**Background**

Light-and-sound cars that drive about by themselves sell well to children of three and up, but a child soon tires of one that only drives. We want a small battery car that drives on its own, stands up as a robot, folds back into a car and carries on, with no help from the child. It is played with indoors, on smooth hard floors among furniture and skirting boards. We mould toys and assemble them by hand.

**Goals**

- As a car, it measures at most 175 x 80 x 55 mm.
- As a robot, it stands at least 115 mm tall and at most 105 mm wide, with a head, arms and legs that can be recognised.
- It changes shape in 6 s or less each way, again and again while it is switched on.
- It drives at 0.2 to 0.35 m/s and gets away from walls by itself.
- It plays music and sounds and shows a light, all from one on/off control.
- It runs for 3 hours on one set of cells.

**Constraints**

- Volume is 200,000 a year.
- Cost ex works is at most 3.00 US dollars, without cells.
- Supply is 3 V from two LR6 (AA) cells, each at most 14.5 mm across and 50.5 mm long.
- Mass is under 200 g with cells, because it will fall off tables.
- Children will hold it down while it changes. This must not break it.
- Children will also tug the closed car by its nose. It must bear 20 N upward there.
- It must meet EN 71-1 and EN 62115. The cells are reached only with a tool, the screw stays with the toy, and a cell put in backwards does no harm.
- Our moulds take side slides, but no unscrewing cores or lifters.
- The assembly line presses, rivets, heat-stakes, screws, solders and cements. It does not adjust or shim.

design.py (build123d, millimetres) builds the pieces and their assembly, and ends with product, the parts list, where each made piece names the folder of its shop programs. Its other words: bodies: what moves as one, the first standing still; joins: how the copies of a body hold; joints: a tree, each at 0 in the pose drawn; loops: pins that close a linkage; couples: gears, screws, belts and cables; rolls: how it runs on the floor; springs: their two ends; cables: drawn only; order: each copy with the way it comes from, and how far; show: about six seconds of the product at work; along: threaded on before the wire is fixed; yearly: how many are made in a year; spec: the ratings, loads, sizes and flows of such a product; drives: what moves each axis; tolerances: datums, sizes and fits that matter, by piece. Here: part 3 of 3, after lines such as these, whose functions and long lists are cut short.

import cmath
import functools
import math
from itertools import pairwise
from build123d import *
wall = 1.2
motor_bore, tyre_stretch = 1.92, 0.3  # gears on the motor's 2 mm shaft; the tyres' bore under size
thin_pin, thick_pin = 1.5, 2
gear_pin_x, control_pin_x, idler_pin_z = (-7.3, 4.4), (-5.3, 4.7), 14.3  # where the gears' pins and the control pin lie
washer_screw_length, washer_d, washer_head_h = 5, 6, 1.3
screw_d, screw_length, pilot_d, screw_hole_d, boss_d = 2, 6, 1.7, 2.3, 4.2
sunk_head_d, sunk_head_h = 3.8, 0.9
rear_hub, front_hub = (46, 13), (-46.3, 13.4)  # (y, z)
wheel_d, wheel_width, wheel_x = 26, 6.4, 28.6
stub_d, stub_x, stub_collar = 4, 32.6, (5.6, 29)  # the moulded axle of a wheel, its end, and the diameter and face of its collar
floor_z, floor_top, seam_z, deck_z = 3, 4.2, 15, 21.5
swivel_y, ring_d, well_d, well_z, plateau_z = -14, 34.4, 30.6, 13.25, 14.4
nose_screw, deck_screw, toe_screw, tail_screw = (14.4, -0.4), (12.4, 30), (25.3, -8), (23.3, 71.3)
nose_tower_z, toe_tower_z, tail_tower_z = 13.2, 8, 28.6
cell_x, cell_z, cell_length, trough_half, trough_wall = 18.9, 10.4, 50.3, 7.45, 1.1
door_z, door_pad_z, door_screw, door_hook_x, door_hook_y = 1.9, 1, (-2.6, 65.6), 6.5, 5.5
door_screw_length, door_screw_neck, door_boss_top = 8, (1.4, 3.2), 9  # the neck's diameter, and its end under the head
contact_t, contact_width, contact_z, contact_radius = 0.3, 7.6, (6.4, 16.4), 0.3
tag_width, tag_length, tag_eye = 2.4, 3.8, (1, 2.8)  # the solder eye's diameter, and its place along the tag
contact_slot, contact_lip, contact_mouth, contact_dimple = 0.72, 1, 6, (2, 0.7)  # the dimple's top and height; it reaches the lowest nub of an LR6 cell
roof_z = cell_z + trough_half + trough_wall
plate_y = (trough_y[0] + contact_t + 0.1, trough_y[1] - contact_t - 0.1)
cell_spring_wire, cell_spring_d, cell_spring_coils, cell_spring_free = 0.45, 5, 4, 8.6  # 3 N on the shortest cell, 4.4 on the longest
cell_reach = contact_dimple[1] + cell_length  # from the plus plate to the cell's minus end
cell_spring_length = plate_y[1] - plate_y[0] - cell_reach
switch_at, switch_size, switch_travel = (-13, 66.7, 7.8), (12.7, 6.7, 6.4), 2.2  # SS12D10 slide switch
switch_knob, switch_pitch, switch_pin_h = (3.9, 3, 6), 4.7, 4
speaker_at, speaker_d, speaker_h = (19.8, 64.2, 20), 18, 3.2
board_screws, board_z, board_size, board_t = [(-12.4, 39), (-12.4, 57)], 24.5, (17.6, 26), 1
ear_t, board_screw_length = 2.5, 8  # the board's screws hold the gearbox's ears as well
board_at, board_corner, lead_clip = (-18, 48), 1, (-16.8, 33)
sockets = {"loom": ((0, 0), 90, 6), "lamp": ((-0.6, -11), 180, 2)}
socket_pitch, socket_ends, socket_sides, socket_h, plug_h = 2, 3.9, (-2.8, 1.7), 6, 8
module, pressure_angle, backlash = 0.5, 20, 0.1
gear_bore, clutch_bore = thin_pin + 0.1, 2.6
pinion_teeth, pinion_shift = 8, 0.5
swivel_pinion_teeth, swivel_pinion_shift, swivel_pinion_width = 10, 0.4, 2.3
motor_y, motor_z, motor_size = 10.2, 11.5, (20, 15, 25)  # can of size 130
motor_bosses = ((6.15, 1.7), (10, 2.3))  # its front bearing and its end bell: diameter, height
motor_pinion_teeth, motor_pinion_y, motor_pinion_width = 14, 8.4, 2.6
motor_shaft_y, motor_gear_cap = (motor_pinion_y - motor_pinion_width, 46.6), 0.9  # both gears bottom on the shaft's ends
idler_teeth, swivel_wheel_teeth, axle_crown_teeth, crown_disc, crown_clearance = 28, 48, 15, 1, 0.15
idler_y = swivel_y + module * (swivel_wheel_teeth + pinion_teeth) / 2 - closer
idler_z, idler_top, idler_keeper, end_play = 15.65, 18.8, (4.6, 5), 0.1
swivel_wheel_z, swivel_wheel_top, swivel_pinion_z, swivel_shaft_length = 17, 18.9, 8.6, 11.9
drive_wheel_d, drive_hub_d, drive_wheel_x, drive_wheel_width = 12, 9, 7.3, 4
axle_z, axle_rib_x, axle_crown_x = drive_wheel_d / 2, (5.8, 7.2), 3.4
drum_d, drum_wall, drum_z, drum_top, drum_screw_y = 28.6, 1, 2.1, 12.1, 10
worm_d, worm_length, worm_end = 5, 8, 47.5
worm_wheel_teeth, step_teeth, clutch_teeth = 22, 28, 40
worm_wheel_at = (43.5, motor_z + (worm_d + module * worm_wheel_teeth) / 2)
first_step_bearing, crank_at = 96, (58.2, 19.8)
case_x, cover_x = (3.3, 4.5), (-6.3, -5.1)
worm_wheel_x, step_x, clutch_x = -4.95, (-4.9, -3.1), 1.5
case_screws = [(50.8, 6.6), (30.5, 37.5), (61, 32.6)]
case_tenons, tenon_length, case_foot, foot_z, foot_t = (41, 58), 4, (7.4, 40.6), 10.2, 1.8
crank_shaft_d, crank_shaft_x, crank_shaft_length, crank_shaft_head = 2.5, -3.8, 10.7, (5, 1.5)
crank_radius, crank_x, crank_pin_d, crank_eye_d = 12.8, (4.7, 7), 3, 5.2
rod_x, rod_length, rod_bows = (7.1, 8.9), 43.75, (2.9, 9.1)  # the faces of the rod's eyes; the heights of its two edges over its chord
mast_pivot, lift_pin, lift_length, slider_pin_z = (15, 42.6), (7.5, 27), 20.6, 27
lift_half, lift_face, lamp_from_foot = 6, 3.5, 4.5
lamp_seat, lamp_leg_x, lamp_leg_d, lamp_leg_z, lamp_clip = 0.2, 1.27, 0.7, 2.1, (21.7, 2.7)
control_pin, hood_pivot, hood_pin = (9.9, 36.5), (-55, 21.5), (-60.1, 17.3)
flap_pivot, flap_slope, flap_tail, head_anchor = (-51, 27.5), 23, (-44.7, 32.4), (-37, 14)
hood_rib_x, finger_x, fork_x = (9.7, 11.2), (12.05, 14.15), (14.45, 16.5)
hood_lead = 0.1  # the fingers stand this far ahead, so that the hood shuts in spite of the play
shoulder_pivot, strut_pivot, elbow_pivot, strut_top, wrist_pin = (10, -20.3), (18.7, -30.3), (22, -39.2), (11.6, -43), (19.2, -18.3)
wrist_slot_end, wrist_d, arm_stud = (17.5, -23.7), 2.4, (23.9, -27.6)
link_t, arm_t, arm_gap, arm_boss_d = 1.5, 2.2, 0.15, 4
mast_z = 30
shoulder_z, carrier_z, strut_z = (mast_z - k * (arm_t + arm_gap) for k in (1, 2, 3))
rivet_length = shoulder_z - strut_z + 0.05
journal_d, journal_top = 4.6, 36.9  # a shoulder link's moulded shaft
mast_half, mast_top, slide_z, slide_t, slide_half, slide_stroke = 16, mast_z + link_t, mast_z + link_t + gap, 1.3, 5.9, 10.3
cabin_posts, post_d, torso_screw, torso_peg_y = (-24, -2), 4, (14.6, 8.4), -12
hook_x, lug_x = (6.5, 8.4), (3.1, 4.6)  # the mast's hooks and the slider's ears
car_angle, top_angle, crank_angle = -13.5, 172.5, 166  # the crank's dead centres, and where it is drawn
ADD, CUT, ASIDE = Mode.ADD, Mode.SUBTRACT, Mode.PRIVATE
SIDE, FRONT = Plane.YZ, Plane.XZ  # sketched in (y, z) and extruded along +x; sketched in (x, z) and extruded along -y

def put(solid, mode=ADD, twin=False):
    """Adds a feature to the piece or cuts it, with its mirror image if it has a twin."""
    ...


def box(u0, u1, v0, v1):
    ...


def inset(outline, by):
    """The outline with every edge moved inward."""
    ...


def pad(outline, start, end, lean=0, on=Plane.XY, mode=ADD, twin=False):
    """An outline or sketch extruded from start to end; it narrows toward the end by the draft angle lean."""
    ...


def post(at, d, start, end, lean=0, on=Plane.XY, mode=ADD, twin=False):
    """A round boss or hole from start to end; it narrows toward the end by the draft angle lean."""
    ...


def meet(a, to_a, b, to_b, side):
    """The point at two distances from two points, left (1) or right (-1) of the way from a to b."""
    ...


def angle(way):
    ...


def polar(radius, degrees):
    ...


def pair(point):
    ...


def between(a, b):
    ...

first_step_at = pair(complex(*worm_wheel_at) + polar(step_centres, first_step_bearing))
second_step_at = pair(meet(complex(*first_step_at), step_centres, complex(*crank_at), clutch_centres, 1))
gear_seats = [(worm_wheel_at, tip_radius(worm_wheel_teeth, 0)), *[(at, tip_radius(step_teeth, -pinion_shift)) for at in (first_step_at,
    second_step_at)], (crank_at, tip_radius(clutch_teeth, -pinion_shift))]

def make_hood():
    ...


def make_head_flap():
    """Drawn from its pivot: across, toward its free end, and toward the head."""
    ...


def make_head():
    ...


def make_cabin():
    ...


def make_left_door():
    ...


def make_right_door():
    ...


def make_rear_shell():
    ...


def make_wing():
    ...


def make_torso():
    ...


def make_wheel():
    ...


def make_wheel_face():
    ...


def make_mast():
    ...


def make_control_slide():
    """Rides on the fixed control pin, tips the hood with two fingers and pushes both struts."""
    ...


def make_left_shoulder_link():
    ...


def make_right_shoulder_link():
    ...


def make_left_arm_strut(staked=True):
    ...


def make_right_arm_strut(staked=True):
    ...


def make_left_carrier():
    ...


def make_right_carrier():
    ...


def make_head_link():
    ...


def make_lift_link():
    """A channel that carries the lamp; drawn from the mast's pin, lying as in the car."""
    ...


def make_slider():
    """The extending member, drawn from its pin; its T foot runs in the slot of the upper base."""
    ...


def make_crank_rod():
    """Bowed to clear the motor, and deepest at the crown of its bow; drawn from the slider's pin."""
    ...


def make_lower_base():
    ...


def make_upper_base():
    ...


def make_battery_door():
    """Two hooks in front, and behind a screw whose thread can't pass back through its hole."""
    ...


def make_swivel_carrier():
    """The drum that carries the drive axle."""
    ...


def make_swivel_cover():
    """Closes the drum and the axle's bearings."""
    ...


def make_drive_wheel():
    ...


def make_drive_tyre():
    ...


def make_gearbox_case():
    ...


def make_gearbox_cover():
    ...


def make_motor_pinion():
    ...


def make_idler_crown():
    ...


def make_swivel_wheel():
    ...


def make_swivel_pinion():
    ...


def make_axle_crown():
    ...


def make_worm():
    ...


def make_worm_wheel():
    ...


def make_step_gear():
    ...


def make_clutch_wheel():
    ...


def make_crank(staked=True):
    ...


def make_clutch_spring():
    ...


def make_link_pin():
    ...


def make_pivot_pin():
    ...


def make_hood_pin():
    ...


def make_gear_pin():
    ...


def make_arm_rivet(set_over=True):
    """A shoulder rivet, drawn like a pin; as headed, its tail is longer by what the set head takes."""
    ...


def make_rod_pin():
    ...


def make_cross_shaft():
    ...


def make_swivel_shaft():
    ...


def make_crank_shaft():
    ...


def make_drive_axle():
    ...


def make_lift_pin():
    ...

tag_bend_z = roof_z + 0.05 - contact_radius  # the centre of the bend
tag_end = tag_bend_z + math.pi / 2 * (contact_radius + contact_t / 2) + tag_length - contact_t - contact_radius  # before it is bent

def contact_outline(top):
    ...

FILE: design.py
def make_cell_contact(set_over=True):
    """A plate whose tag is bent over the trough's roof after fitting; drawn from its back, at the height of the floor."""
    middle, (dimple_d, dimple_h) = contact_radius + contact_t / 2, contact_dimple
    with BuildPart() as contact:
        pad(contact_outline(tag_bend_z if set_over else tag_end), 0, -contact_t, on=FRONT)
        for back, mode in ((contact_t, ADD), (0, CUT)):
            post((0, cell_z), dimple_d + 2 * dimple_h, -back, -back - dimple_h, 45, FRONT, mode)
        if set_over:
            with BuildSketch(SIDE):
                with BuildLine():
                    bend = CenterArc((contact_t + contact_radius, tag_bend_z), middle, 180, -90)
                    Line(bend @ 1, (tag_length, tag_bend_z + middle))
                trace(line_width=contact_t)
            extrude(amount=tag_width / 2, both=True)
            post((0, tag_eye[1]), tag_eye[0], tag_bend_z, roof_z + 1, mode=CUT)
        else:
            post((0, tag_end - tag_length + tag_eye[1]), tag_eye[0], 1, -1, on=FRONT, mode=CUT)
    return contact.part


def make_cell_spring():
    with BuildPart() as spring:
        post((0, 0), cell_spring_d, 0, cell_spring_length)
        Hole(cell_spring_d / 2 - cell_spring_wire)
    return spring.part


def make_board():
    """The bare sound and light board."""
    with BuildPart() as board:
        with BuildSketch():
            RectangleRounded(*board_size, board_corner)
            with Locations(*[(x - board_at[0], y - board_at[1]) for x, y in board_screws]):
                Circle(1.1, mode=CUT)
        extrude(amount=board_t)
    return board.part


# ================================================================ bought parts
def make_motor():
    width, height, length = motor_size
    with BuildPart() as motor:
        post((0, 0), width, 0, -length)
        pad(box(-width, width, -height / 2, height / 2), 0, -length, mode=Mode.INTERSECT)
        (front_d, front_h), (rear_d, rear_h) = motor_bosses
        post((0, 0), front_d, 0, front_h)
        post((0, 0), rear_d, -length, -length - rear_h)
        for y in (-3, 3):  # solder tags
            pad(box(-8.6, -8.3, y - 0.8, y + 0.8), -length, -length - 2.2)
        Hole(thick_pin / 2 + 0.02)
    return motor.part


def make_motor_shaft():
    with BuildPart() as shaft:
        post((0, 0), thick_pin, *(motor_y - y for y in motor_shaft_y))
    return shaft.part


def make_switch():
    (across, along, height), (knob_x, knob_y, _) = switch_size, switch_knob
    with BuildPart() as switch:
        pad(box(-across / 2, across / 2, -along / 2, along / 2), 0, height)
        pad(box(-(knob_x + switch_travel) / 2, (knob_x + switch_travel) / 2, -knob_y / 2 - 0.05, knob_y / 2 + 0.05), 0, 2.6, mode=CUT)
        for x in (-switch_pitch, 0, switch_pitch):
            pad(box(x - 0.4, x + 0.4, -0.6, 0.6), height, height + switch_pin_h)
    return switch.part


def make_switch_knob():
    across, along, height = switch_knob
    with BuildPart() as knob:
        pad(box(-across / 2, across / 2, -along / 2, along / 2), -height, 2.55)
    return knob.part


def socket_outline(poles, smaller=0):
    half = (socket_pitch * (poles - 1) + socket_ends) / 2
    return inset(box(-half, half, *socket_sides), smaller)


def socket_key(poles, smaller=0):
    """The slot in a socket's wall, which takes the rib of its plug."""
    half = socket_pitch * (poles - 1) / 2 - 0.4 - smaller
    return box(-half, half, 0, socket_sides[1])


def socket(poles):
    with BuildPart() as body:
        pad(socket_outline(poles), 0, socket_h)
        pad(socket_outline(poles, 0.55), 1.2, socket_h, mode=CUT)
        pad(socket_key(poles), 2.4, socket_h, mode=CUT)
    return body.part


def plug(poles):
    with BuildPart() as body:
        pad(socket_outline(poles, 0.54), 1.2, plug_h)
        pad(socket_key(poles, 0.05), 2.6, plug_h)
        pad(socket_outline(poles), plug_h - 0.9, plug_h)
    return body.part


def make_loom_socket():
    return socket(sockets["loom"][2])


def make_loom_plug():
    return plug(sockets["loom"][2])


def make_lamp_socket():
    return socket(sockets["lamp"][2])


def make_lamp_plug():
    return plug(sockets["lamp"][2])


def make_speaker():
    with BuildPart() as speaker:
        post((0, 0), speaker_d, 1, speaker_h)
        post((0, 0), 11, 0, 1)
        post((0, 0), speaker_d - 3, speaker_h - 0.5, speaker_h, -60, mode=CUT)
    return speaker.part


def make_lamp():
    with BuildPart() as lamp:
        post((0, 0), 4.8, 0, 3.7)
        fillet(lamp.edges().sort_by(Axis.Z)[-1], 2)
        post((0, 0), 5.8, 0, -1)
        with BuildLine(mode=ASIDE) as leg:  # bent toward the link's foot
            FilletPolyline((lamp_leg_x, 0, -0.9), (lamp_leg_x, 0, lamp_seat - lamp_leg_z), (lamp_leg_x, -2.8, lamp_seat - lamp_leg_z), radius=0.8)
        put(Solid.sweep(Face(Wire.make_circle(lamp_leg_d / 2, Plane(leg.line @ 0, z_dir=leg.line % 0))), leg.wire()), twin=True)
    return lamp.part


def make_lead_sleeve():
    """Shrunk over a leg of the lamp and its soldered lead."""
    with BuildPart() as sleeve:
        post((0, 0), lamp_leg_d + 0.6, 0, 2.4)
        Hole(lamp_leg_d / 2 - 0.01)
    return sleeve.part


def make_cell():
    with BuildPart() as cell:
        post((0, 0), 14.3, 0, cell_length - 1.2)
        chamfer(cell.edges().filter_by(GeomType.CIRCLE), 0.4)
        post((0, 0), 5.1, cell_length - 1.2, cell_length)
    return cell.part


def screw_shank(top, length=screw_length):
    post((0, 0), screw_d, top, 1.6 - length)
    post((0, 0), screw_d, 1.6 - length, -length, 26.5)


def cross_recess(top):
    for half_x, half_y in ((1, 0.22), (0.22, 1)):
        pad(box(-half_x, half_x, -half_y, half_y), top - 0.7, top, mode=CUT)


def pan_screw(length):
    with BuildPart() as screw:
        post((0, 0), 3.8, 0, 1.66)
        chamfer(screw.edges().sort_by(Axis.Z)[-1], 0.65)
        screw_shank(0, length)
        cross_recess(1.66)
    return screw.part


def make_screw():
    return pan_screw(screw_length)


def make_board_screw():
    return pan_screw(board_screw_length)


def make_sunk_screw():
    with BuildPart() as screw:
        post((0, 0), sunk_head_d, 0, -sunk_head_h, 45)
        screw_shank(-sunk_head_h)
        cross_recess(0)
    return screw.part


def make_washer_screw():
    with BuildPart() as screw:
        post((0, 0), washer_d, 0, 0.5)
        post((0, 0), 3.8, 0.5, washer_head_h, 30)
        screw_shank(0, washer_screw_length)
        cross_recess(washer_head_h)
    return screw.part


def make_door_screw():
    neck_d, neck_end = door_screw_neck
    with BuildPart() as screw:
        post((0, 0), sunk_head_d, 0, -sunk_head_h, 45)
        post((0, 0), neck_d, -sunk_head_h, -neck_end)
        screw_shank(-neck_end, door_screw_length)
        cross_recess(0)
    return screw.part


def dowel(d, length):
    with BuildPart() as pin:
        post((0, 0), d, 0, length)
        chamfer(pin.edges().filter_by(GeomType.CIRCLE), d / 10)
    return pin.part


def make_idler_pin():
    return dowel(thin_pin, 6)


def make_control_pin():
    return dowel(thick_pin, control_pin_x[1] - control_pin_x[0])


# ================================================================ the linkage, worked out from the crank
def across(x, at, turn=0):
    """A place on an axis that runs across the car, with its own z along +x."""
    return Pos(x, *at) * Rot(turn, 0, 0) * Location(SIDE)


def swung(at, turn):
    return Pos(0, *at) * Rot(turn, 0, 0) * Pos(0, -at[0], -at[1])


def pinned(x, at, side):
    """The place of a headed pin that goes in across the car from the left (1) or the right (-1)."""
    return Pos(side * x, *at) * Rot(0, 90 * side, 0)


def meshed(turn, teeth, at, mate_teeth, mate_at):
    """How far the mate of a turned gear is turned when their teeth mesh."""
    toward = angle(complex(*mate_at) - complex(*at))
    return toward + 180 + (180 - (turn - toward) * teeth) / mate_teeth


def slider_at(turn):
    pin = complex(*crank_at) + polar(crank_radius, turn)
    return complex(pin.real - math.sqrt(rod_length**2 - (slider_pin_z - pin.imag) ** 2), slider_pin_z)

class Linkage:
    """Where every link stands at a turn of the crank."""

    def __init__(self, turn):
        pivot, hinge, axis = (complex(*p) for p in (mast_pivot, hood_pivot, flap_pivot))
        self.crank_pin, self.foot = complex(*crank_at) + polar(crank_radius, turn), slider_at(turn)
        self.reach = self.foot.real
        self.top = meet(pivot, between(mast_pivot, lift_pin), self.foot, lift_length, -1)
        self.lift = angle((complex(*lift_pin) - pivot) / (self.top - pivot))
        self.stroke = ((complex(*control_pin) - pivot) * polar(1, self.lift) + pivot).real - control_pin[0]
        lever = complex(*hood_pin) - hinge
        reach = lever.real + self.stroke - hood_lead
        self.tip = angle(complex(reach, -math.sqrt(abs(lever) ** 2 - reach**2)) / lever)
        carried = hinge + (axis - hinge) * polar(1, self.tip)
        self.tail = meet(carried, between(flap_pivot, flap_tail), complex(*head_anchor), between(flap_tail, head_anchor), 1)
        self.rise = angle((self.tail - carried) / (complex(*flap_tail) - axis)) - self.tip
        shoulder, knee, elbow, top, wrist = (complex(*p) for p in (shoulder_pivot, strut_pivot, elbow_pivot, strut_top, wrist_pin))
        self.strut_top = top + 1j * self.stroke
        self.knee = meet(shoulder, abs(knee - shoulder), self.strut_top, abs(top - knee), 1)
        self.spread = angle((self.knee - shoulder) / (knee - shoulder))
        self.sway = angle((self.strut_top - self.knee) / (top - knee))
        self.elbow = shoulder + (elbow - shoulder) * polar(1, self.spread)
        self.wrist = self.knee + (wrist - knee) * polar(1, self.sway)
        slot = polar(1, angle(wrist - complex(*wrist_slot_end)))
        offset = ((wrist - elbow) / slot).imag
        self.splay = angle((self.wrist - self.elbow) / (slot * complex(math.sqrt(abs(self.wrist - self.elbow) ** 2 - offset**2), offset)))
        self.mast = swung(mast_pivot, -self.lift)
        self.slide = self.mast * Pos(0, self.stroke, 0)
        self.hood = self.mast * swung(hood_pivot, self.tip)
        self.flap = self.hood * Pos(0, *flap_pivot) * Rot(180 + flap_slope + self.rise, 0, 0)
        self.link = Pos(0, *pair(self.top)) * Rot(angle(self.foot - self.top), 0, 0)

    def shoulder(self, side):
        return self.mast * Pos(side * shoulder_pivot[0], shoulder_pivot[1], shoulder_z) * Rot(0, 0, side * self.spread)

    def strut(self, side):
        return self.mast * Pos(side * self.knee.real, self.knee.imag, strut_z) * Rot(0, 0, side * self.sway)

    def carrier(self, side):
        return self.mast * Pos(side * self.elbow.real, self.elbow.imag) * Rot(0, 0, side * self.splay) * Pos(-side * elbow_pivot[0], -elbow_pivot[1])

    def rivet(self, side, at):
        """The place of a rivet through the arm's links, with its head under them."""
        return self.mast * Pos(side * at.real, at.imag, shoulder_z - rivet_length) * Rot(180, 0, 0)


now = Linkage(crank_angle)
SIDES = (1, -1)
clutch_turn = crank_angle
second_step_turn = meshed(clutch_turn, clutch_teeth, crank_at, pinion_teeth, second_step_at)
first_step_turn = meshed(second_step_turn, step_teeth, second_step_at, pinion_teeth, first_step_at)
worm_wheel_turn = meshed(first_step_turn, step_teeth, first_step_at, pinion_teeth, worm_wheel_at)
worm_turn = 270 - 360 * (worm_end - worm_wheel_at[0]) / (math.pi * module) + (worm_wheel_turn - 270) * worm_wheel_teeth + 180
idler_turn = 90 + 180 / idler_teeth
swivel_wheel_turn = meshed(idler_turn, pinion_teeth, (0, idler_y), swivel_wheel_teeth, (0, swivel_y))
on_motor = Pos(0, motor_y, motor_z) * Rot(90, 0, 0)
on_swivel = Pos(0, swivel_y, 0)
cell_foot = {1: plate_y[0] + cell_reach, -1: plate_y[1] - cell_reach}  # each cell's minus end
UP = Rot(180, 0, 0)  # a screw or pin that is driven from below
on_lamp = now.link * Pos(0, lift_length - lamp_from_foot, lamp_seat) * UP
wheel_places = [now.carrier(s) * pinned(wheel_x, front_hub, s) for s in SIDES] + [pinned(wheel_x, rear_hub, s) for s in SIDES]
drive_places = [pinned(drive_wheel_x, (swivel_y, axle_z), s) for s in SIDES]
contact_places = [Pos(s * cell_x, y - way * contact_t) * Rot(0, 0, 90 - 90 * way) for s in SIDES for y, way in zip(plate_y, SIDES)]
socket_places = {name: Pos(*board_at, board_z + board_t) * Pos(*at) * Rot(0, 0, turn) for name, (at, turn, _) in sockets.items()}
rivet_places = [now.rivet(s, at) for at in (now.knee, now.elbow, now.strut_top) for s in SIDES]  # 1, 2: knees; 3, 4: elbows; 5, 6: on the control slide
link_pin_places = [
    *[now.hood * pinned(hood_rib_x[1] + 0.05, flap_pivot, s) for s in SIDES],  # 1, 2: the flap
    *[now.mast * pinned(link_t + 0.05, at, 1) for at in (pair(now.tail), head_anchor)],  # 3, 4: the head link
]
washer_screw_places = [
    *[place * Pos(0, 0, stub_x - wheel_x) for place in wheel_places],  # 1 to 4: the wheels
    *[now.shoulder(s) * Pos(0, 0, journal_top - shoulder_z) for s in SIDES],  # 5, 6: the shoulders
]
screw_places = [
    *[Pos(s * x, y, z - wall) * UP for (x, y), z in ((nose_screw, nose_tower_z), (toe_screw, toe_tower_z), (tail_screw, tail_tower_z)) for s in SIDES],  # 1 to 6
    *[Pos(s * deck_screw[0], deck_screw[1], deck_z + 0.8) for s in SIDES],  # 7, 8
    *[pinned(-cover_x[0], at, -1) for at in case_screws],  # 9 to 11
    Pos(*case_foot, foot_z + foot_t),  # 12
    *[now.mast * Pos(0, y, mast_z) * UP for y in cabin_posts],  # 13, 14
    *[now.mast * Pos(s * torso_screw[0], torso_screw[1], mast_top) for s in SIDES],  # 15, 16
]
sunk_screw_places = [Pos(0, swivel_y + s * drum_screw_y, drum_z - 1.1) * UP for s in SIDES]

if __name__ == "__main__":
    wheel, wheel_face, step_gear = make_wheel(), make_wheel_face(), make_step_gear()
    drive_wheel, drive_tyre, contact, cell, sleeve = make_drive_wheel(), make_drive_tyre(), make_cell_contact(), make_cell(), make_lead_sleeve()
    link_pin, pivot_pin, gear_pin, screw, sunk_screw = make_link_pin(), make_pivot_pin(), make_gear_pin(), make_screw(), make_sunk_screw()
    board_screw, washer_screw, cell_spring, hood_hinge_pin, rivet = make_board_screw(), make_washer_screw(), make_cell_spring(), make_hood_pin(), make_arm_rivet()
    assembly = Compound(children=[
        make_lower_base(),  # Lower base-1
        make_upper_base(),  # Upper base-1
        make_battery_door(),  # Battery door-1
        make_rear_shell(),  # Rear shell-1
        make_wing(),  # Wing-1
        now.mast * make_mast(),  # Mast-1
        now.mast * make_cabin(),  # Cabin-1
        now.mast * make_torso(),  # Torso-1
        now.slide * make_control_slide(),  # Control slide-1
        now.hood * make_hood(),  # Hood-1
        now.flap * make_head_flap(),  # Head flap-1
        now.flap * make_head(),  # Head-1
        now.mast * across(0.1, head_anchor, angle(now.tail - complex(*head_anchor))) * make_head_link(),  # Head link-1
        now.shoulder(1) * make_left_shoulder_link(),  # Left shoulder link-1
        now.shoulder(-1) * make_right_shoulder_link(),  # Right shoulder link-1
        now.strut(1) * make_left_arm_strut(),  # Left arm strut-1
        now.strut(-1) * make_right_arm_strut(),  # Right arm strut-1
        now.carrier(1) * make_left_carrier(),  # Left carrier-1
        now.carrier(-1) * make_right_carrier(),  # Right carrier-1
        now.carrier(1) * make_left_door(),  # Left door-1
        now.carrier(-1) * make_right_door(),  # Right door-1
        *[place * wheel for place in wheel_places],  # Wheel
        *[place * wheel_face for place in wheel_places],  # Wheel face
        now.link * make_lift_link(),  # Lift link-1
        on_lamp * make_lamp(),  # Lamp-1
        *[on_lamp * Pos(s * lamp_leg_x, -1.2, lamp_seat - lamp_leg_z) * Rot(90, 0, 0) * sleeve for s in SIDES],  # Lead sleeve
        Pos(0, *pair(now.foot)) * make_slider(),  # Slider-1
        across(rod_x[0], pair(now.foot), angle(now.crank_pin - now.foot)) * make_crank_rod(),  # Crank rod-1
        across(crank_x[0], crank_at, crank_angle) * make_crank(),  # Crank-1
        pinned(-crank_shaft_x, crank_at, -1) * make_crank_shaft(),  # Crank shaft-1
        across(crank_shaft_x, crank_at) * make_clutch_spring(),  # Clutch spring-1
        across(clutch_x, crank_at, clutch_turn) * make_clutch_wheel(),  # Clutch wheel-1
        across(step_x[0], first_step_at, first_step_turn) * step_gear,  # Step gear-1
        across(step_x[1], second_step_at, second_step_turn) * step_gear,  # Step gear-2
        across(worm_wheel_x, worm_wheel_at, worm_wheel_turn) * make_worm_wheel(),  # Worm wheel-1
        make_gearbox_case(),  # Gearbox case-1
        make_gearbox_cover(),  # Gearbox cover-1
        *[pinned(-gear_pin_x[0], at, -1) * gear_pin for at, _ in gear_seats[:3]],  # Gear pin
        pinned(hook_x[1] + 0.1, mast_pivot, -1) * make_cross_shaft(),  # Cross shaft-1
        across(control_pin_x[0], control_pin) * make_control_pin(),  # Control pin-1
        now.mast * across(0, lift_pin) * make_lift_pin(),  # Lift pin-1
        on_motor * make_motor(),  # Motor-1
        on_motor * make_motor_shaft(),  # Motor shaft-1
        Pos(0, worm_end, motor_z) * Rot(90, 0, 0) * Rot(0, 0, worm_turn) * make_worm(),  # Worm-1
        Pos(0, motor_pinion_y, motor_z) * Rot(90, 0, 0) * Rot(0, 0, 90) * make_motor_pinion(),  # Motor pinion-1
        Pos(0, idler_y, idler_z) * Rot(0, 0, idler_turn) * make_idler_crown(),  # Idler crown-1
        Pos(0, idler_y, idler_pin_z) * make_idler_pin(),  # Idler pin-1
        Pos(0, swivel_y, swivel_wheel_z) * Rot(0, 0, swivel_wheel_turn) * make_swivel_wheel(),  # Swivel wheel-1
        Pos(0, swivel_y, swivel_pinion_z) * UP * make_swivel_shaft(),  # Swivel shaft-1
        Pos(0, swivel_y, swivel_pinion_z) * make_swivel_pinion(),  # Swivel pinion-1
        on_swivel * make_swivel_carrier(),  # Swivel carrier-1
        on_swivel * make_swivel_cover(),  # Swivel cover-1
        across(0, (swivel_y, axle_z)) * make_drive_axle(),  # Drive axle-1
        across(axle_crown_x, (swivel_y, axle_z), 90 + 180 / axle_crown_teeth) * make_axle_crown(),  # Axle crown-1
        *[place * drive_wheel for place in drive_places],  # Drive wheel
        *[place * drive_tyre for place in drive_places],  # Drive tyre
        *[place * contact for place in contact_places],  # Cell contact
        *[Pos(s * cell_x, cell_foot[s], cell_z) * Rot(90 * s, 0, 0) * cell for s in SIDES],  # Cell
        *[Pos(s * cell_x, cell_foot[s], cell_z) * Rot(-90 * s, 0, 0) * cell_spring for s in SIDES],  # Cell spring
        Pos(*board_at, board_z) * make_board(),  # Board-1
        socket_places["loom"] * make_loom_socket(),  # Loom socket-1
        socket_places["loom"] * make_loom_plug(),  # Loom plug-1
        socket_places["lamp"] * make_lamp_socket(),  # Lamp socket-1
        socket_places["lamp"] * make_lamp_plug(),  # Lamp plug-1
        Pos(*switch_at) * make_switch(),  # Switch-1
        Pos(*switch_at) * Pos(-switch_travel / 2, 0) * make_switch_knob(),  # Switch knob-1
        Pos(*speaker_at) * Rot(-90, 0, 0) * make_speaker(),  # Speaker-1
        pinned(rod_x[1] + 0.1, pair(now.foot), 1) * make_rod_pin(),  # Rod pin-1
        *[now.mast * pinned(fork_x[1], hood_pivot, s) * hood_hinge_pin for s in SIDES],  # Hood pin
        *[now.hood * pinned(finger_x[1] + 0.05, hood_pin, s) * pivot_pin for s in SIDES],  # Pivot pin
        *[place * rivet for place in rivet_places],  # Arm rivet
        *[place * link_pin for place in link_pin_places],  # Link pin
        *[place * screw for place in screw_places],  # Screw
        *[Pos(*at, board_z + board_t) * board_screw for at in board_screws],  # Board screw
        *[place * sunk_screw for place in sunk_screw_places],  # Countersunk screw
        *[place * washer_screw for place in washer_screw_places],  # Washer screw
        Pos(*door_screw, door_pad_z) * UP * make_door_screw(),  # Door screw-1
    ])


# ================================================================ product
X, Y, Z = [1, 0, 0], [0, 1, 0], [0, 0, 1]
car, top = Linkage(car_angle), Linkage(top_angle)
motor_rpm = 8000
lift_ratio = worm_wheel_teeth * (step_teeth / pinion_teeth) ** 2 * clutch_teeth / pinion_teeth
RED, YELLOW, BLACK, NATURAL = "#e00c1c plastic", "#ffb400 plastic", "#161c1e plastic", "white plastic"


def spot(place, x=0, y=0, z=0):
    return [round(v, 4) for v in (place * Pos(x, y, z)).position]


def way(place, x=0, y=0, z=0):
    return [round(b - a, 4) for a, b in zip(place.position, (place * Pos(x, y, z)).position)]


def back(direction):
    return [-v for v in direction]


def copies(name, *numbers):
    return [f"{name}-{n}" for n in numbers]


def made(material, finish, *names, **words):
    return {name: {"folder": name.lower().replace(" ", "_"), "material": material, "finish": finish, **words} for name in names}


def hinge(name, on, at, axis=X, **words):
    return {"name": name, "type": "hinge", "on": on, "moves": name, "at": list(at), "axis": axis, **words}


def travel(measure, sign=1):
    """The range of a link from the car to the robot's dead centre, counted from the pose as drawn."""
    return sorted(round(sign * (getattr(end, measure) - getattr(now, measure)), 2) for end in (car, top))


def mesh(follows, drive, ratio, wheel, driver):
    return {"follows": follows, "drive": drive, "ratio": ratio, "between": [wheel, driver]}


def step(names, direction=None, distance=None):
    names = [names] if isinstance(names, str) else names
    return {"put": names, "from": direction, "travel": distance} if direction else {"put": names}


def wire(colour, *points):
    """A 28 AWG lead through points of the base, or (body, point)."""
    return {"d": 0.7, "finish": f"{colour} plastic", "through": [list(p) if isinstance(p[0], str) else ["base", list(p)] for p in points]}


def tag(side, end):
    """The solder eye of a cell contact, at the front (0) or the rear (1)."""
    return spot(contact_places[1 - side + end], 0, tag_eye[1] + tag_eye[0] / 2 + 0.2, roof_z + 0.05 + contact_t)


def into_plug(name, pole, toward):
    """The last stretch of a lead: it comes in level from one side (x, y), and bends down into its place in a plug."""
    x, y, z = spot(socket_places[name], socket_pitch * (pole - (sockets[name][2] + 1) / 2), 0, plug_h)
    side = complex(*toward) / abs(complex(*toward))
    bend = [polar(lead_bend, turn) for turn in (90, 135, 180)]
    return [(*pair(complex(x, y) + side * (lead_bend + p.real)), z + p.imag) for p in bend]


def under_guard(k):
    """The way of the k-th lead from the left side: under the crank, and up behind the gearbox."""
    y, z = 66.9 + 0.75 * k, 4.65 + 0.15 * k * (k + 1)
    return [(11.2 + 0.8 * k, 64.2, 13), (12 + 0.2 * k, y - 2.2, 8 + 0.4 * k), (11.4, y - 0.7, z + 0.8), (9.6, y, z), (6.5, y, z), (3.2, y, z),
        (0.4, 68.3 + 0.4 * k, 6 + 0.8 * k), (-2.4 + 0.6 * k, 69.7 + 0.3 * k, 8.8 + 0.7 * k), (-6 + k, 71.4, 13.2 + 0.4 * k), (-10.6 + k, 70.6, 19 + 0.6 * k)]


def over_board(pole):
    """The way of a lead from the tail to the loom's plug."""
    x = -7.4 - 1.1 * pole
    return [(x, 66.6, 25), (x, 62, 30), (x, 57, 33.4), *into_plug("loom", pole, (1, 0.5))]


def switch_pin(n):
    return switch_at[0] + switch_pitch * n, switch_at[1], switch_at[2] + switch_size[2] + switch_pin_h


def motor_tag(side):
    return -8.45, motor_y + motor_size[2] + 2.2, motor_z + 3 * side


def lamp_lead(colour, pole):
    """From a leg of the lamp through the clip on the link, in a slack loop beside the slider, and through the clip on the deck."""
    x, stack, leg_end = lamp_leg_x * (2 * pole - 3), 0.8 * (pole - 1), lift_length - lamp_from_foot + 2.8
    y, z = lamp_clip[0], lamp_clip[1] + 0.4 + stack
    to_clip = [(x, leg_end, lamp_leg_z), (x, leg_end + 0.8, lamp_leg_z), (x - 0.7, y - 0.6, z - 0.4), (x - 2.2, y, z), (-lift_half + wall, y, z), (-lift_half - 0.6, y, z)]
    on_link = [("lift link", spot(now.link, *at)) for at in to_clip]
    slack = [(-9.4, 8 + stack, 27.4 + stack), (-10.6, 15, 29 + stack), (-9, 24, 28 + stack), (-8.8, 30.6, 25.2 + stack), (-11.6, 33.4, 23.2 + stack)]
    gripped = [(lead_clip[0] + along, lead_clip[1], deck_z + 0.6 + stack) for along in (2, 0, -1.8)]
    rising = [(-21.8 + stack, 32.4, 24.4 + stack), (-21.4 + 2.5 * stack, 31.6, 29), (-20 + 2.5 * stack, 32.2, 34)]
    return wire(colour, *on_link, *slack, *gripped, *rising, *into_plug("lamp", 3 - pole, (0, -1)))


lead_bend = 2.3
link_way = [(16.6, 9, 19.7), (15, 8.8, 19.5), (13, 8.6, 18.2), (10.1, 8.2, 15.2), (9.4, 8, 11), (8.6, 7.9, 7.2), (5.6, 7.8, 6.1), (2, 7.8, 5.6)]  # between the cells' front contacts
roof = way(now.mast, z=1)  # toward the cabin, square to the mast
belly = back(roof)
ARMS = [("left", 1, 1), ("right", -1, 2)]  # name, side, number of the copies
MOTOR = "DC motor, size 130, double shaft, 3 V 0.45 A 8000 rpm, with 100 nF suppression capacitor"
SMALL_SCREW, CONNECTOR = {"finish": "zinc steel", "material": "steel"}, {"finish": "white plastic", "material": "PA6"}
SWITCH = "slide switch SS12D10, 2 A, knob 6 mm"


def arm_steps(name, n):
    title = name.title()
    return [
        step(f"{title} shoulder link-1"),
        step(f"{title} carrier-1", belly, 10),
        step(f"Arm rivet-{2 + n}", belly, 24),
        step(f"{title} arm strut-1", belly, 22),
        step(f"Arm rivet-{n}", belly, 24),
    ]


def wheel_steps(n, out):
    return [step(f"Wheel-{n}", out, 10), step(f"Washer screw-{n}", out, 10), step(f"Wheel face-{n}", out, 8)]


def tapping(start, length):
    return [{"male": True, "d": screw_d, "pitch": -0.8, "from": [0, 0, -start], "to": [0, 0, -length]}]


product = {
    "name": "Self-transforming robot car toy",
    "yearly": 200000,
    "pieces": {
        **made("ABS", RED, "Rear shell", "Wing", "Cabin", "Hood", "Head flap", "Left door", "Right door", "Mast", "Head link", "Lift link", "Slider"),
        **made("ABS", RED, "Left carrier", "Right carrier"),
        **made("ABS", YELLOW, "Head", "Torso"),
        **made("ABS", BLACK, "Lower base", "Upper base", "Battery door", "Gearbox case", "Gearbox cover", "Swivel cover", "Drive wheel", "Wheel"),
        **made("ABS", "#c4c7c9 plastic", "Wheel face"),
        **made("TPE", "black rubber", "Drive tyre"),
        **made("acetal (POM)", NATURAL, "Motor pinion", "Idler crown", "Swivel wheel", "Swivel pinion", "Axle crown", "Worm", "Worm wheel", "Step gear", "Clutch wheel"),
        **made("acetal (POM)", RED, "Control slide", "Left shoulder link", "Right shoulder link"),
        **made("acetal (POM)", RED, "Left arm strut", "Right arm strut", set=True),
        **made("acetal (POM)", BLACK, "Crank rod", "Swivel carrier"),
        **made("acetal (POM)", BLACK, "Crank", set=True),
        **made("cold-heading steel C10C", "nickel", "Link pin", "Pivot pin", "Hood pin", "Gear pin", "Lift pin", "Rod pin"),
        **made("cold-heading steel C10C", "nickel", "Cross shaft", "Swivel shaft", "Crank shaft", "Drive axle"),
        **made("cold-heading steel C10C", "nickel", "Arm rivet", set=True),
        **made("steel DC01", "nickel", "Cell contact", set=True),
        **made("spring steel", "spring steel", "Clutch spring"),
        **made("spring steel", "nickel", "Cell spring"),
        **made("FR4", "green", "Board"),
        "Motor": {"bought": MOTOR, "finish": "zinc steel", "material": "steel", "grams": 16},
        "Motor shaft": {"bought": MOTOR, "finish": "steel", "material": "steel", "grams": 1},
        "Switch": {"bought": SWITCH, "finish": "zinc steel", "material": "steel", "grams": 1.4},
        "Switch knob": {"bought": SWITCH, "finish": "black plastic", "material": "acetal (POM)", "grams": 0.14},
        "Speaker": {"bought": "mylar speaker 18 mm, 8 ohm 0.5 W", "finish": "zinc steel", "material": "steel", "grams": 1.7},
        "Lamp": {"bought": "straw-hat LED 4.8 mm, red, 2 V 20 mA", "finish": "clear", "material": "epoxy", "grams": 0.2},
        "Lead sleeve": {"bought": "heat-shrink sleeve 1.5 mm", "finish": "black plastic", "material": "LDPE", "grams": 0.01},
        "Cell": {"bought": "CELL AA", "grams": 23},
        "Screw": {"bought": "TAPPING 2x6"},
        "Board screw": {"bought": "TAPPING 2x8"},
        "Countersunk screw": {"bought": "countersunk tapping screw 2 x 6", **SMALL_SCREW, "grams": 0.15, "threads": tapping(sunk_head_h, screw_length)},
        "Washer screw": {"bought": "washer-head tapping screw 2 x 5, head 6", **SMALL_SCREW, "grams": 0.25, "threads": tapping(0, washer_screw_length)},
        "Door screw": {"bought": "captive countersunk tapping screw 2 x 8, necked to 1.4", **SMALL_SCREW, "grams": 0.17,
                       "threads": tapping(door_screw_neck[1], door_screw_length)},
        "Loom socket": {"bought": "JST PH socket B6B-PH-K, 6 poles, 2 A", **CONNECTOR, "grams": 0.25},
        "Loom plug": {"bought": "JST PH plug PHR-6 with crimp contacts, 6 poles, 2 A", **CONNECTOR, "grams": 0.25},
        "Lamp socket": {"bought": "JST PH socket B2B-PH-K, 2 poles, 2 A", **CONNECTOR, "grams": 0.1},
        "Lamp plug": {"bought": "JST PH plug PHR-2 with crimp contacts, 2 poles, 2 A", **CONNECTOR, "grams": 0.1},
        "Idler pin": {"bought": "ISO2338 1.5x6"},
        "Control pin": {"bought": "ISO2338 2x10"},
    },
    "bodies": {
        "base": ["Lower base-1"],
        "motor": ["Motor shaft-1", "Worm-1", "Motor pinion-1"],
        "worm wheel": ["Worm wheel-1"],
        "first step": ["Step gear-1"],
        "second step": ["Step gear-2"],
        "crank": ["Crank-1", "Crank shaft-1", "Clutch wheel-1", "Clutch spring-1"],
        "crank rod": ["Crank rod-1"],
        "slider": ["Slider-1", "Rod pin-1"],
        "lift link": ["Lift link-1", "Lamp-1", *copies("Lead sleeve", 1, 2)],
        "mast": ["Mast-1", "Cabin-1", "Torso-1", "Lift pin-1", "Link pin-4", *copies("Hood pin", 1, 2), *copies("Screw", 13, 14, 15, 16)],
        "control slide": ["Control slide-1", *copies("Arm rivet", 5, 6)],
        "hood": ["Hood-1", *copies("Pivot pin", 1, 2)],
        "head": ["Head flap-1", "Head-1", *copies("Link pin", 1, 2, 3)],
        "head link": ["Head link-1"],
        **{f"{name} shoulder": [f"{name.title()} shoulder link-1", f"Washer screw-{4 + n}", *copies("Arm rivet", n, 2 + n)] for name, _, n in ARMS},
        **{f"{name} strut": [f"{name.title()} arm strut-1"] for name, _, _ in ARMS},
        **{f"{name} arm": [f"{name.title()} carrier-1", f"{name.title()} door-1", f"Washer screw-{n}"] for name, _, n in ARMS},
        **{f"{name} {end} wheel": [f"Wheel-{n + k}", f"Wheel face-{n + k}"] for name, _, n in ARMS for end, k in (("front", 0), ("rear", 2))},
        "idler": ["Idler crown-1"],
        "swivel shaft": ["Swivel shaft-1", "Swivel wheel-1", "Swivel pinion-1"],
        "swivel": ["Swivel carrier-1", "Swivel cover-1", *copies("Countersunk screw", 1, 2)],
        "drive axle": ["Drive axle-1", "Axle crown-1", *copies("Drive wheel", 1, 2), *copies("Drive tyre", 1, 2)],
        "switch": ["Switch knob-1"],
    },
    "joins": [
        *[[copy, seat, "press"] for seat, pressed in {
            "Gearbox cover-1": copies("Gear pin", 1, 2, 3),
            "Gearbox case-1": ["Cross shaft-1"],
            "Motor shaft-1": ["Worm-1", "Motor pinion-1"],
            "Crank-1": ["Crank shaft-1"],
            "Slider-1": ["Rod pin-1"],
            "Lamp-1": copies("Lead sleeve", 1, 2),  # shrunk on with hot air
            "Mast-1": ["Lift pin-1", "Link pin-4", *copies("Hood pin", 1, 2)],
            "Hood-1": copies("Pivot pin", 1, 2),
            "Head flap-1": copies("Link pin", 1, 2, 3),
            "Loom socket-1": ["Loom plug-1"],
            "Lamp socket-1": ["Lamp plug-1"],
            "Swivel shaft-1": ["Swivel wheel-1", "Swivel pinion-1"],
            "Drive axle-1": ["Axle crown-1", *copies("Drive wheel", 1, 2)],
            **{f"Drive wheel-{n}": [f"Drive tyre-{n}"] for n in (1, 2)},
        }.items() for copy in pressed],
        *[[f"{name.title()} door-1", f"{name.title()} carrier-1", "glue"] for name, _, _ in ARMS],
        *[[f"Wheel face-{n}", f"Wheel-{n}", "glue"] for n in (1, 2, 3, 4)],
        ["Wing-1", "Rear shell-1", "glue"],
        ["Head-1", "Head flap-1", "glue"],
        ["Lamp-1", "Lift link-1", "glue"],
        ["Cell spring-1", "Cell contact-2", "solder"],
        ["Cell spring-2", "Cell contact-3", "solder"],
        ["Speaker-1", "Lower base-1", "glue"],  # hot-melt, as for switch and lamp; the ABS pieces are cemented
        ["Switch-1", "Lower base-1", "glue"],
        *[[copy, "Board-1", "solder"] for copy in ("Loom socket-1", "Lamp socket-1")],
        *[[copy, "Lower base-1", "stake"] for copy in copies("Cell contact", 1, 2, 3, 4)],
        *[[copy, f"{name.title()} shoulder link-1", "stake"] for name, _, n in ARMS for copy in copies("Arm rivet", n, 2 + n)],
        *[[copy, "Control slide-1", "stake"] for copy in copies("Arm rivet", 5, 6)],
    ],
    "joints": [
        hinge("crank", "base", (crank_x[0], *crank_at)),
        hinge("second step", "base", (0, *second_step_at)),
        hinge("first step", "base", (0, *first_step_at)),
        hinge("worm wheel", "base", (0, *worm_wheel_at)),
        hinge("motor", "base", (0, motor_y, motor_z), Y),
        hinge("idler", "base", (0, idler_y, idler_z), Z),
        hinge("swivel shaft", "base", (0, swivel_y, well_z), Z),
        hinge("swivel", "base", (0, swivel_y, well_z), Z),
        hinge("drive axle", "swivel", (0, swivel_y, axle_z)),
        hinge("crank rod", "crank", (rod_x[0], *pair(now.crank_pin))),
        {"name": "slider", "type": "slide", "on": "base", "moves": "slider", "at": [0, *pair(now.foot)], "axis": Y, "range": travel("reach")},
        hinge("mast", "base", (0, *mast_pivot), back(X), range=travel("lift")),
        hinge("lift link", "mast", (0, *pair(now.top))),
        {"name": "control slide", "type": "slide", "on": "mast", "moves": "control slide", "at": spot(now.slide, 0, -20, slide_z),
            "axis": way(now.mast, y=1), "range": travel("stroke")},
        hinge("hood", "mast", spot(now.mast, 0, *hood_pivot), range=travel("tip")),
        hinge("head", "hood", spot(now.flap), back(X), range=travel("rise", -1)),
        hinge("head link", "mast", spot(now.mast, 0, *head_anchor)),
        *[hinge(f"{name} shoulder", "mast", spot(now.shoulder(side), z=arm_t + 2), way(now.mast, z=side), range=travel("spread")) for name, side, _ in ARMS],
        *[hinge(f"{name} strut", f"{name} shoulder", spot(rivet_places[n - 1], z=-2), roof) for name, _, n in ARMS],
        *[hinge(f"{name} arm", f"{name} shoulder", spot(rivet_places[n + 1], z=-2), roof) for name, _, n in ARMS],
        *[hinge(f"{name} front wheel", f"{name} arm", spot(wheel_places[n - 1], z=3), way(now.carrier(side), x=1)) for name, side, n in ARMS],
        *[hinge(f"{name} rear wheel", "base", spot(wheel_places[n + 1], z=3)) for name, _, n in ARMS],
        {"name": "switch", "type": "slide", "on": "base", "moves": "switch", "at": list(switch_at), "axis": X, "range": [0, switch_travel]},
    ],
    "loops": [
        {"between": ["crank rod", "slider"], "at": [rod_x[0], *pair(now.foot)], "axis": X},
        {"between": ["lift link", "slider"], "at": [0, *pair(now.foot)], "axis": X},
        {"between": ["control slide", "base"], "type": "slot", "at": [0, *control_pin], "axis": X, "along": roof},
        {"between": ["control slide", "hood"], "type": "slot", "at": spot(now.hood, -finger_x[0] - 1, *hood_pin), "axis": X, "along": roof},
        {"between": ["head link", "head"], "at": spot(now.mast, 0, *pair(now.tail)), "axis": X},
        *[{"between": [f"{name} strut", "control slide"], "at": spot(rivet_places[n + 3], z=-2), "axis": roof} for name, _, n in ARMS],
        *[{"between": [f"{name} arm", f"{name} strut"], "type": "slot", "at": spot(now.mast, side * now.wrist.real, now.wrist.imag, carrier_z + 1), "axis": roof,
           "along": way(now.carrier(side), side * (wrist_pin[0] - wrist_slot_end[0]), wrist_pin[1] - wrist_slot_end[1])} for name, side, _ in ARMS],
    ],
    # Gears, crank pin, slider and the swivel's sleeve are greased
    "couples": [
        mesh("second step", "crank", -clutch_teeth / pinion_teeth, "Step gear-2", "Clutch wheel-1"),
        mesh("first step", "second step", -step_teeth / pinion_teeth, "Step gear-1", "Step gear-2"),
        mesh("worm wheel", "first step", -step_teeth / pinion_teeth, "Worm wheel-1", "Step gear-1"),
        mesh("motor", "worm wheel", -worm_wheel_teeth, "Worm-1", "Worm wheel-1"),
        mesh("idler", "motor", -motor_pinion_teeth / idler_teeth, "Idler crown-1", "Motor pinion-1"),
        mesh("swivel shaft", "idler", -pinion_teeth / swivel_wheel_teeth, "Swivel wheel-1", "Idler crown-1"),
        mesh("drive axle", "swivel shaft", -swivel_pinion_teeth / axle_crown_teeth, "Axle crown-1", "Swivel pinion-1"),
    ],
    "drives": [
        # The lift needs 0.02 N m with friction. The dogs start to ride up at 0.046 (11.4 N of the spring) and click over at 0.06 (14.9 N).
        # The one motor also drives the axle; the couples are counted from the crank, not from the motor
        {"joint": "crank", "by": ["Motor-1", "Motor shaft-1"], "rated": 0.045, "peak": 0.06, "speed": round(6 * motor_rpm / lift_ratio)},
    ],
    "rolls": {"along": back(Y), "wheels": [["drive axle", "Drive tyre-1", "Drive tyre-2"], ["left rear wheel", "Wheel-3"],
        ["right rear wheel", "Wheel-4"]], "driven_by": "drive axle"},
    "springs": [
        {"copy": "Clutch spring-1", "from": ["crank", [crank_shaft_x, *crank_at]], "to": ["crank", [clutch_x, *crank_at]]},
        *[{"copy": f"Cell spring-{n}", "from": ["base", [s * cell_x, cell_foot[s], cell_z]], "to": ["base", [s * cell_x, plate_y[s > 0], cell_z]]} for _, s, n in ARMS],
    ],
    # One rail: two LR6 cells in series give 3 V, 0.57 A running (motor 0.45, speaker 0.11, lamp 0.01) and 0.72 A against a wall.
    # The 2 A slide switch in the plus lead cuts it all. A starting or stalled motor draws 1.4 A from fresh cells, within switch, plugs and 28 AWG leads.
    # The motor hangs on poles 1 and 2 of the loom's plug, behind a resettable fuse that holds 0.5 A and opens at 1 A, with a diode across it.
    # Poles 3 and 4 are the supply; the voice chip drives the speaker on 5 and 6 through a transistor, and the lamp on its own plug through 68 ohms.
    # The lamp's leads are extra flexible, of 0.05 mm strands. The motor's capacitor is not drawn
    "cables": [
        wire("blue", tag(1, 0), *link_way, *[(-x, y, z) for x, y, z in reversed(link_way)], tag(-1, 0)),
        wire("red", motor_tag(-1), (-8.4, 40, 8.6), (-8.4, 45, 11.5), (-8.5, 47.2, 18), (-8.5, 46.8, 26), (-9, 45.6, 32), (-11, 44, 35.2), *into_plug("loom", 1, (1, 0.2))),
        wire("black", motor_tag(1), (-8.4, 40, 14.6), (-7.6, 45.6, 15.6), (-7.6, 48.2, 20), (-8.2, 48, 26), (-9, 47.2, 32), (-11, 46, 35.2), *into_plug("loom", 2, (1, 0.2))),
        wire("red", tag(-1, 1), (-17.6, 60.4, 20.2), (-15.4, 63, 21.2), (-13.4, 65.6, 20.6), switch_pin(0)),
        wire("red", switch_pin(1), (-8.6, 67.2, 21), *over_board(3)),
        wire("black", tag(1, 1), (16.6, 59.4, 19.8), (13.6, 61.6, 18.8), (11.6, 63.8, 16.2), *under_guard(0), *over_board(4)),
        *[wire("yellow", (speaker_at[0] - 7.4 + 0.9 * k, speaker_at[1] + 1, speaker_at[2] - 2.4 * k), (12 + 0.8 * k, 64.4, 17.6 - 2 * k), *under_guard(k + 1),
               *over_board(5 + k)) for k in (0, 1)],
        lamp_lead("black", 1),
        lamp_lead("white", 2),
    ],
    # The loom's open ends are soldered to motor, contacts, switch and speaker before the upper base goes on, and the tyres are stretched over their wheels
    "order": [
        {"group": "axle", "steps": [
            step("Drive axle-1"), step("Axle crown-1", X, 14), step("Drive wheel-1", X, 6), step("Drive wheel-2", back(X), 6), step("Drive tyre-1", X,
                5), step("Drive tyre-2", back(X), 5)]},
        {"group": "shaft", "steps": [step("Swivel shaft-1"), step("Swivel pinion-1", Z, 12)]},
        {"group": "motor", "steps": [step(["Motor-1", "Motor shaft-1"]), step("Motor pinion-1", back(Y), 5), step("Worm-1", Y, 10)]},

        {"group": "case", "steps": [
            step("Gearbox case-1"), step("Crank-1", X, 6), step("Clutch wheel-1", back(X), 12), step("Clutch spring-1", back(X), 12), step("Crank shaft-1", back(X), 16)]},
        {"group": "gearbox", "steps": [
            step("Gearbox cover-1"), step(copies("Gear pin", 1, 2, 3), back(X), 14), step("Control pin-1", X, 14), step("Step gear-1", X, 12), step("Step gear-2", X, 12),
            step("Worm wheel-1", X, 12), step("@case", X, 14), step(copies("Screw", 9, 10, 11), back(X), 12)]},
        {"group": "board", "steps": [step("Board-1"), step(["Loom socket-1", "Lamp socket-1"], Z, 8)]},
        {"group": "head", "steps": [step("Head flap-1"), step("Head-1", way(now.flap, z=1), 8), step("Head link-1", way(now.flap, y=-1), 8), step("Link pin-3", X, 12)]},
        {"group": "hood", "steps": [step("Hood-1"), step("@head", way(now.hood, y=1), 40), step("Link pin-1", X, 28), step("Link pin-2", back(X), 28)]},
        *[{"group": f"{name} arm", "steps": arm_steps(name, n)} for name, _, n in ARMS],
        {"group": "lamp", "steps": [step("Lamp-1"), step(copies("Lead sleeve", 1, 2), way(now.link, y=1), 6)]},
        {"group": "lift link", "steps": [step("Lift link-1"), step("@lamp", way(now.link, z=1), 10)]},
        {"group": "mast", "steps": [
            step("Mast-1"), step("@hood", way(now.mast, y=-1), 40), step("Hood pin-1", X, 25), step("Hood pin-2", back(X), 25), step("Link pin-4", X, 36),
            step("Control slide-1", roof, 26), step("Pivot pin-1", X, 25), step("Pivot pin-2", back(X), 25),
            step("@left arm", belly, 36), step("@right arm", belly, 36), step(copies("Washer screw", 5, 6), roof, 10), step(copies("Arm rivet", 5, 6), belly, 30),
            step("@lift link", belly, 14), step("Lift pin-1", X, 26)]},
        {"group": "shell", "steps": [step("Rear shell-1"), step("Wing-1", Z, 14)]},
        *[{"group": f"{name} minus", "steps": [step(f"Cell contact-{n + 1}"), step(f"Cell spring-{n}", [0, -side, 0], 8)]} for name, side, n in ARMS],
        step("Lower base-1"),
        step(copies("Cell contact", 1, 4), back(Z), 22),
        step("@left minus", back(Z), 22),
        step("@right minus", back(Z), 22),
        step("Idler pin-1", Z, 12),
        step("@motor", Z, 22),
        step("Idler crown-1", Z, 10),
        step("Swivel carrier-1", back(Z), 22),
        step("@shaft", back(Z), 22),
        step("Swivel wheel-1", Z, 8),  # an anvil in the open drum backs the shaft's head, and the punch stops on its tip
        step(["Switch-1", "Switch knob-1"], Z, 30),
        step("Speaker-1", Z, 20),
        step("Upper base-1", Z, 12),
        step(copies("Screw", 1, 2), back(Z), 20),
        step("@axle", back(Z), 14),
        step("Swivel cover-1", back(Z), 8),
        step(copies("Countersunk screw", 1, 2), back(Z), 9),
        step(copies("Screw", 7, 8), Z, 10),
        {"put": ["Slider-1"], "path": [[0, 34, 0], [0, 0, 16]]},
        step("@gearbox", Z, 30),
        step("Screw-12", Z, 40),
        step("@board", Z, 24),
        step(copies("Board screw", 1, 2), Z, 28),
        step("Loom plug-1", Z, 12),
        step("Crank rod-1", X, 26),
        {"put": ["@mast"], "path": [way(now.mast, z=-4), [0, -60, 0]]},
        step("Cross shaft-1", back(X), 30),
        step("Rod pin-1", X, 40),
        step("Lamp plug-1", Z, 12),
        {"put": ["@shell"], "path": [[0, 0, 29.6], [0, 100, 0]]},
        step(copies("Screw", 3, 4, 5, 6), back(Z), 34),
        step("Cabin-1", roof, 80),
        step(copies("Screw", 13, 14), belly, 45),
        {"put": ["Torso-1"], "path": [way(now.mast, z=-9), [0, -40, 0]]},
        step(copies("Screw", 15, 16), roof, 80),
        *[entry for _, side, n in ARMS for entry in wheel_steps(n, way(now.carrier(side), x=side)) + wheel_steps(n + 2, [side, 0, 0])],
        *[step(f"{name.title()} door-1", way(now.carrier(side), x=side), 14) for name, side, _ in ARMS],
        step(copies("Cell", 1, 2), back(Z), 20),
        {"put": ["Battery door-1"], "path": [[0, 1.5, 0], [0, 0, -8]]},
        step("Door screw-1", back(Z), 10),
    ],
    "show": [
        {"move": {"switch": switch_travel}, "seconds": 0.2},
        {"light": True, "seconds": 0.1},
        {"move": {"crank": -150}, "seconds": 2.5, "steady": True},
        {"move": {"crank": -210, "swivel": -360}, "seconds": 1, "steady": True},
        {"move": {"crank": -360}, "seconds": 2.5, "steady": True},
    ],
    "tolerances": {name: {"features": [{"at": [0, 0, 0.5], "d": d, "size": [-0.07, 0.07]}]} for name, d in (
        ("Idler crown", gear_bore), ("Worm wheel", gear_bore), ("Step gear", gear_bore), ("Clutch wheel", clutch_bore),
        ("Motor pinion", motor_bore))} | {"Worm": {"features": [{"at": [0, 0, worm_length / 2], "d": motor_bore, "size": [-0.07, 0.07]}]}},
    "spec": {"grams": 150, "volts": 3, "watts": 1.6, "run_hours": 3},
}
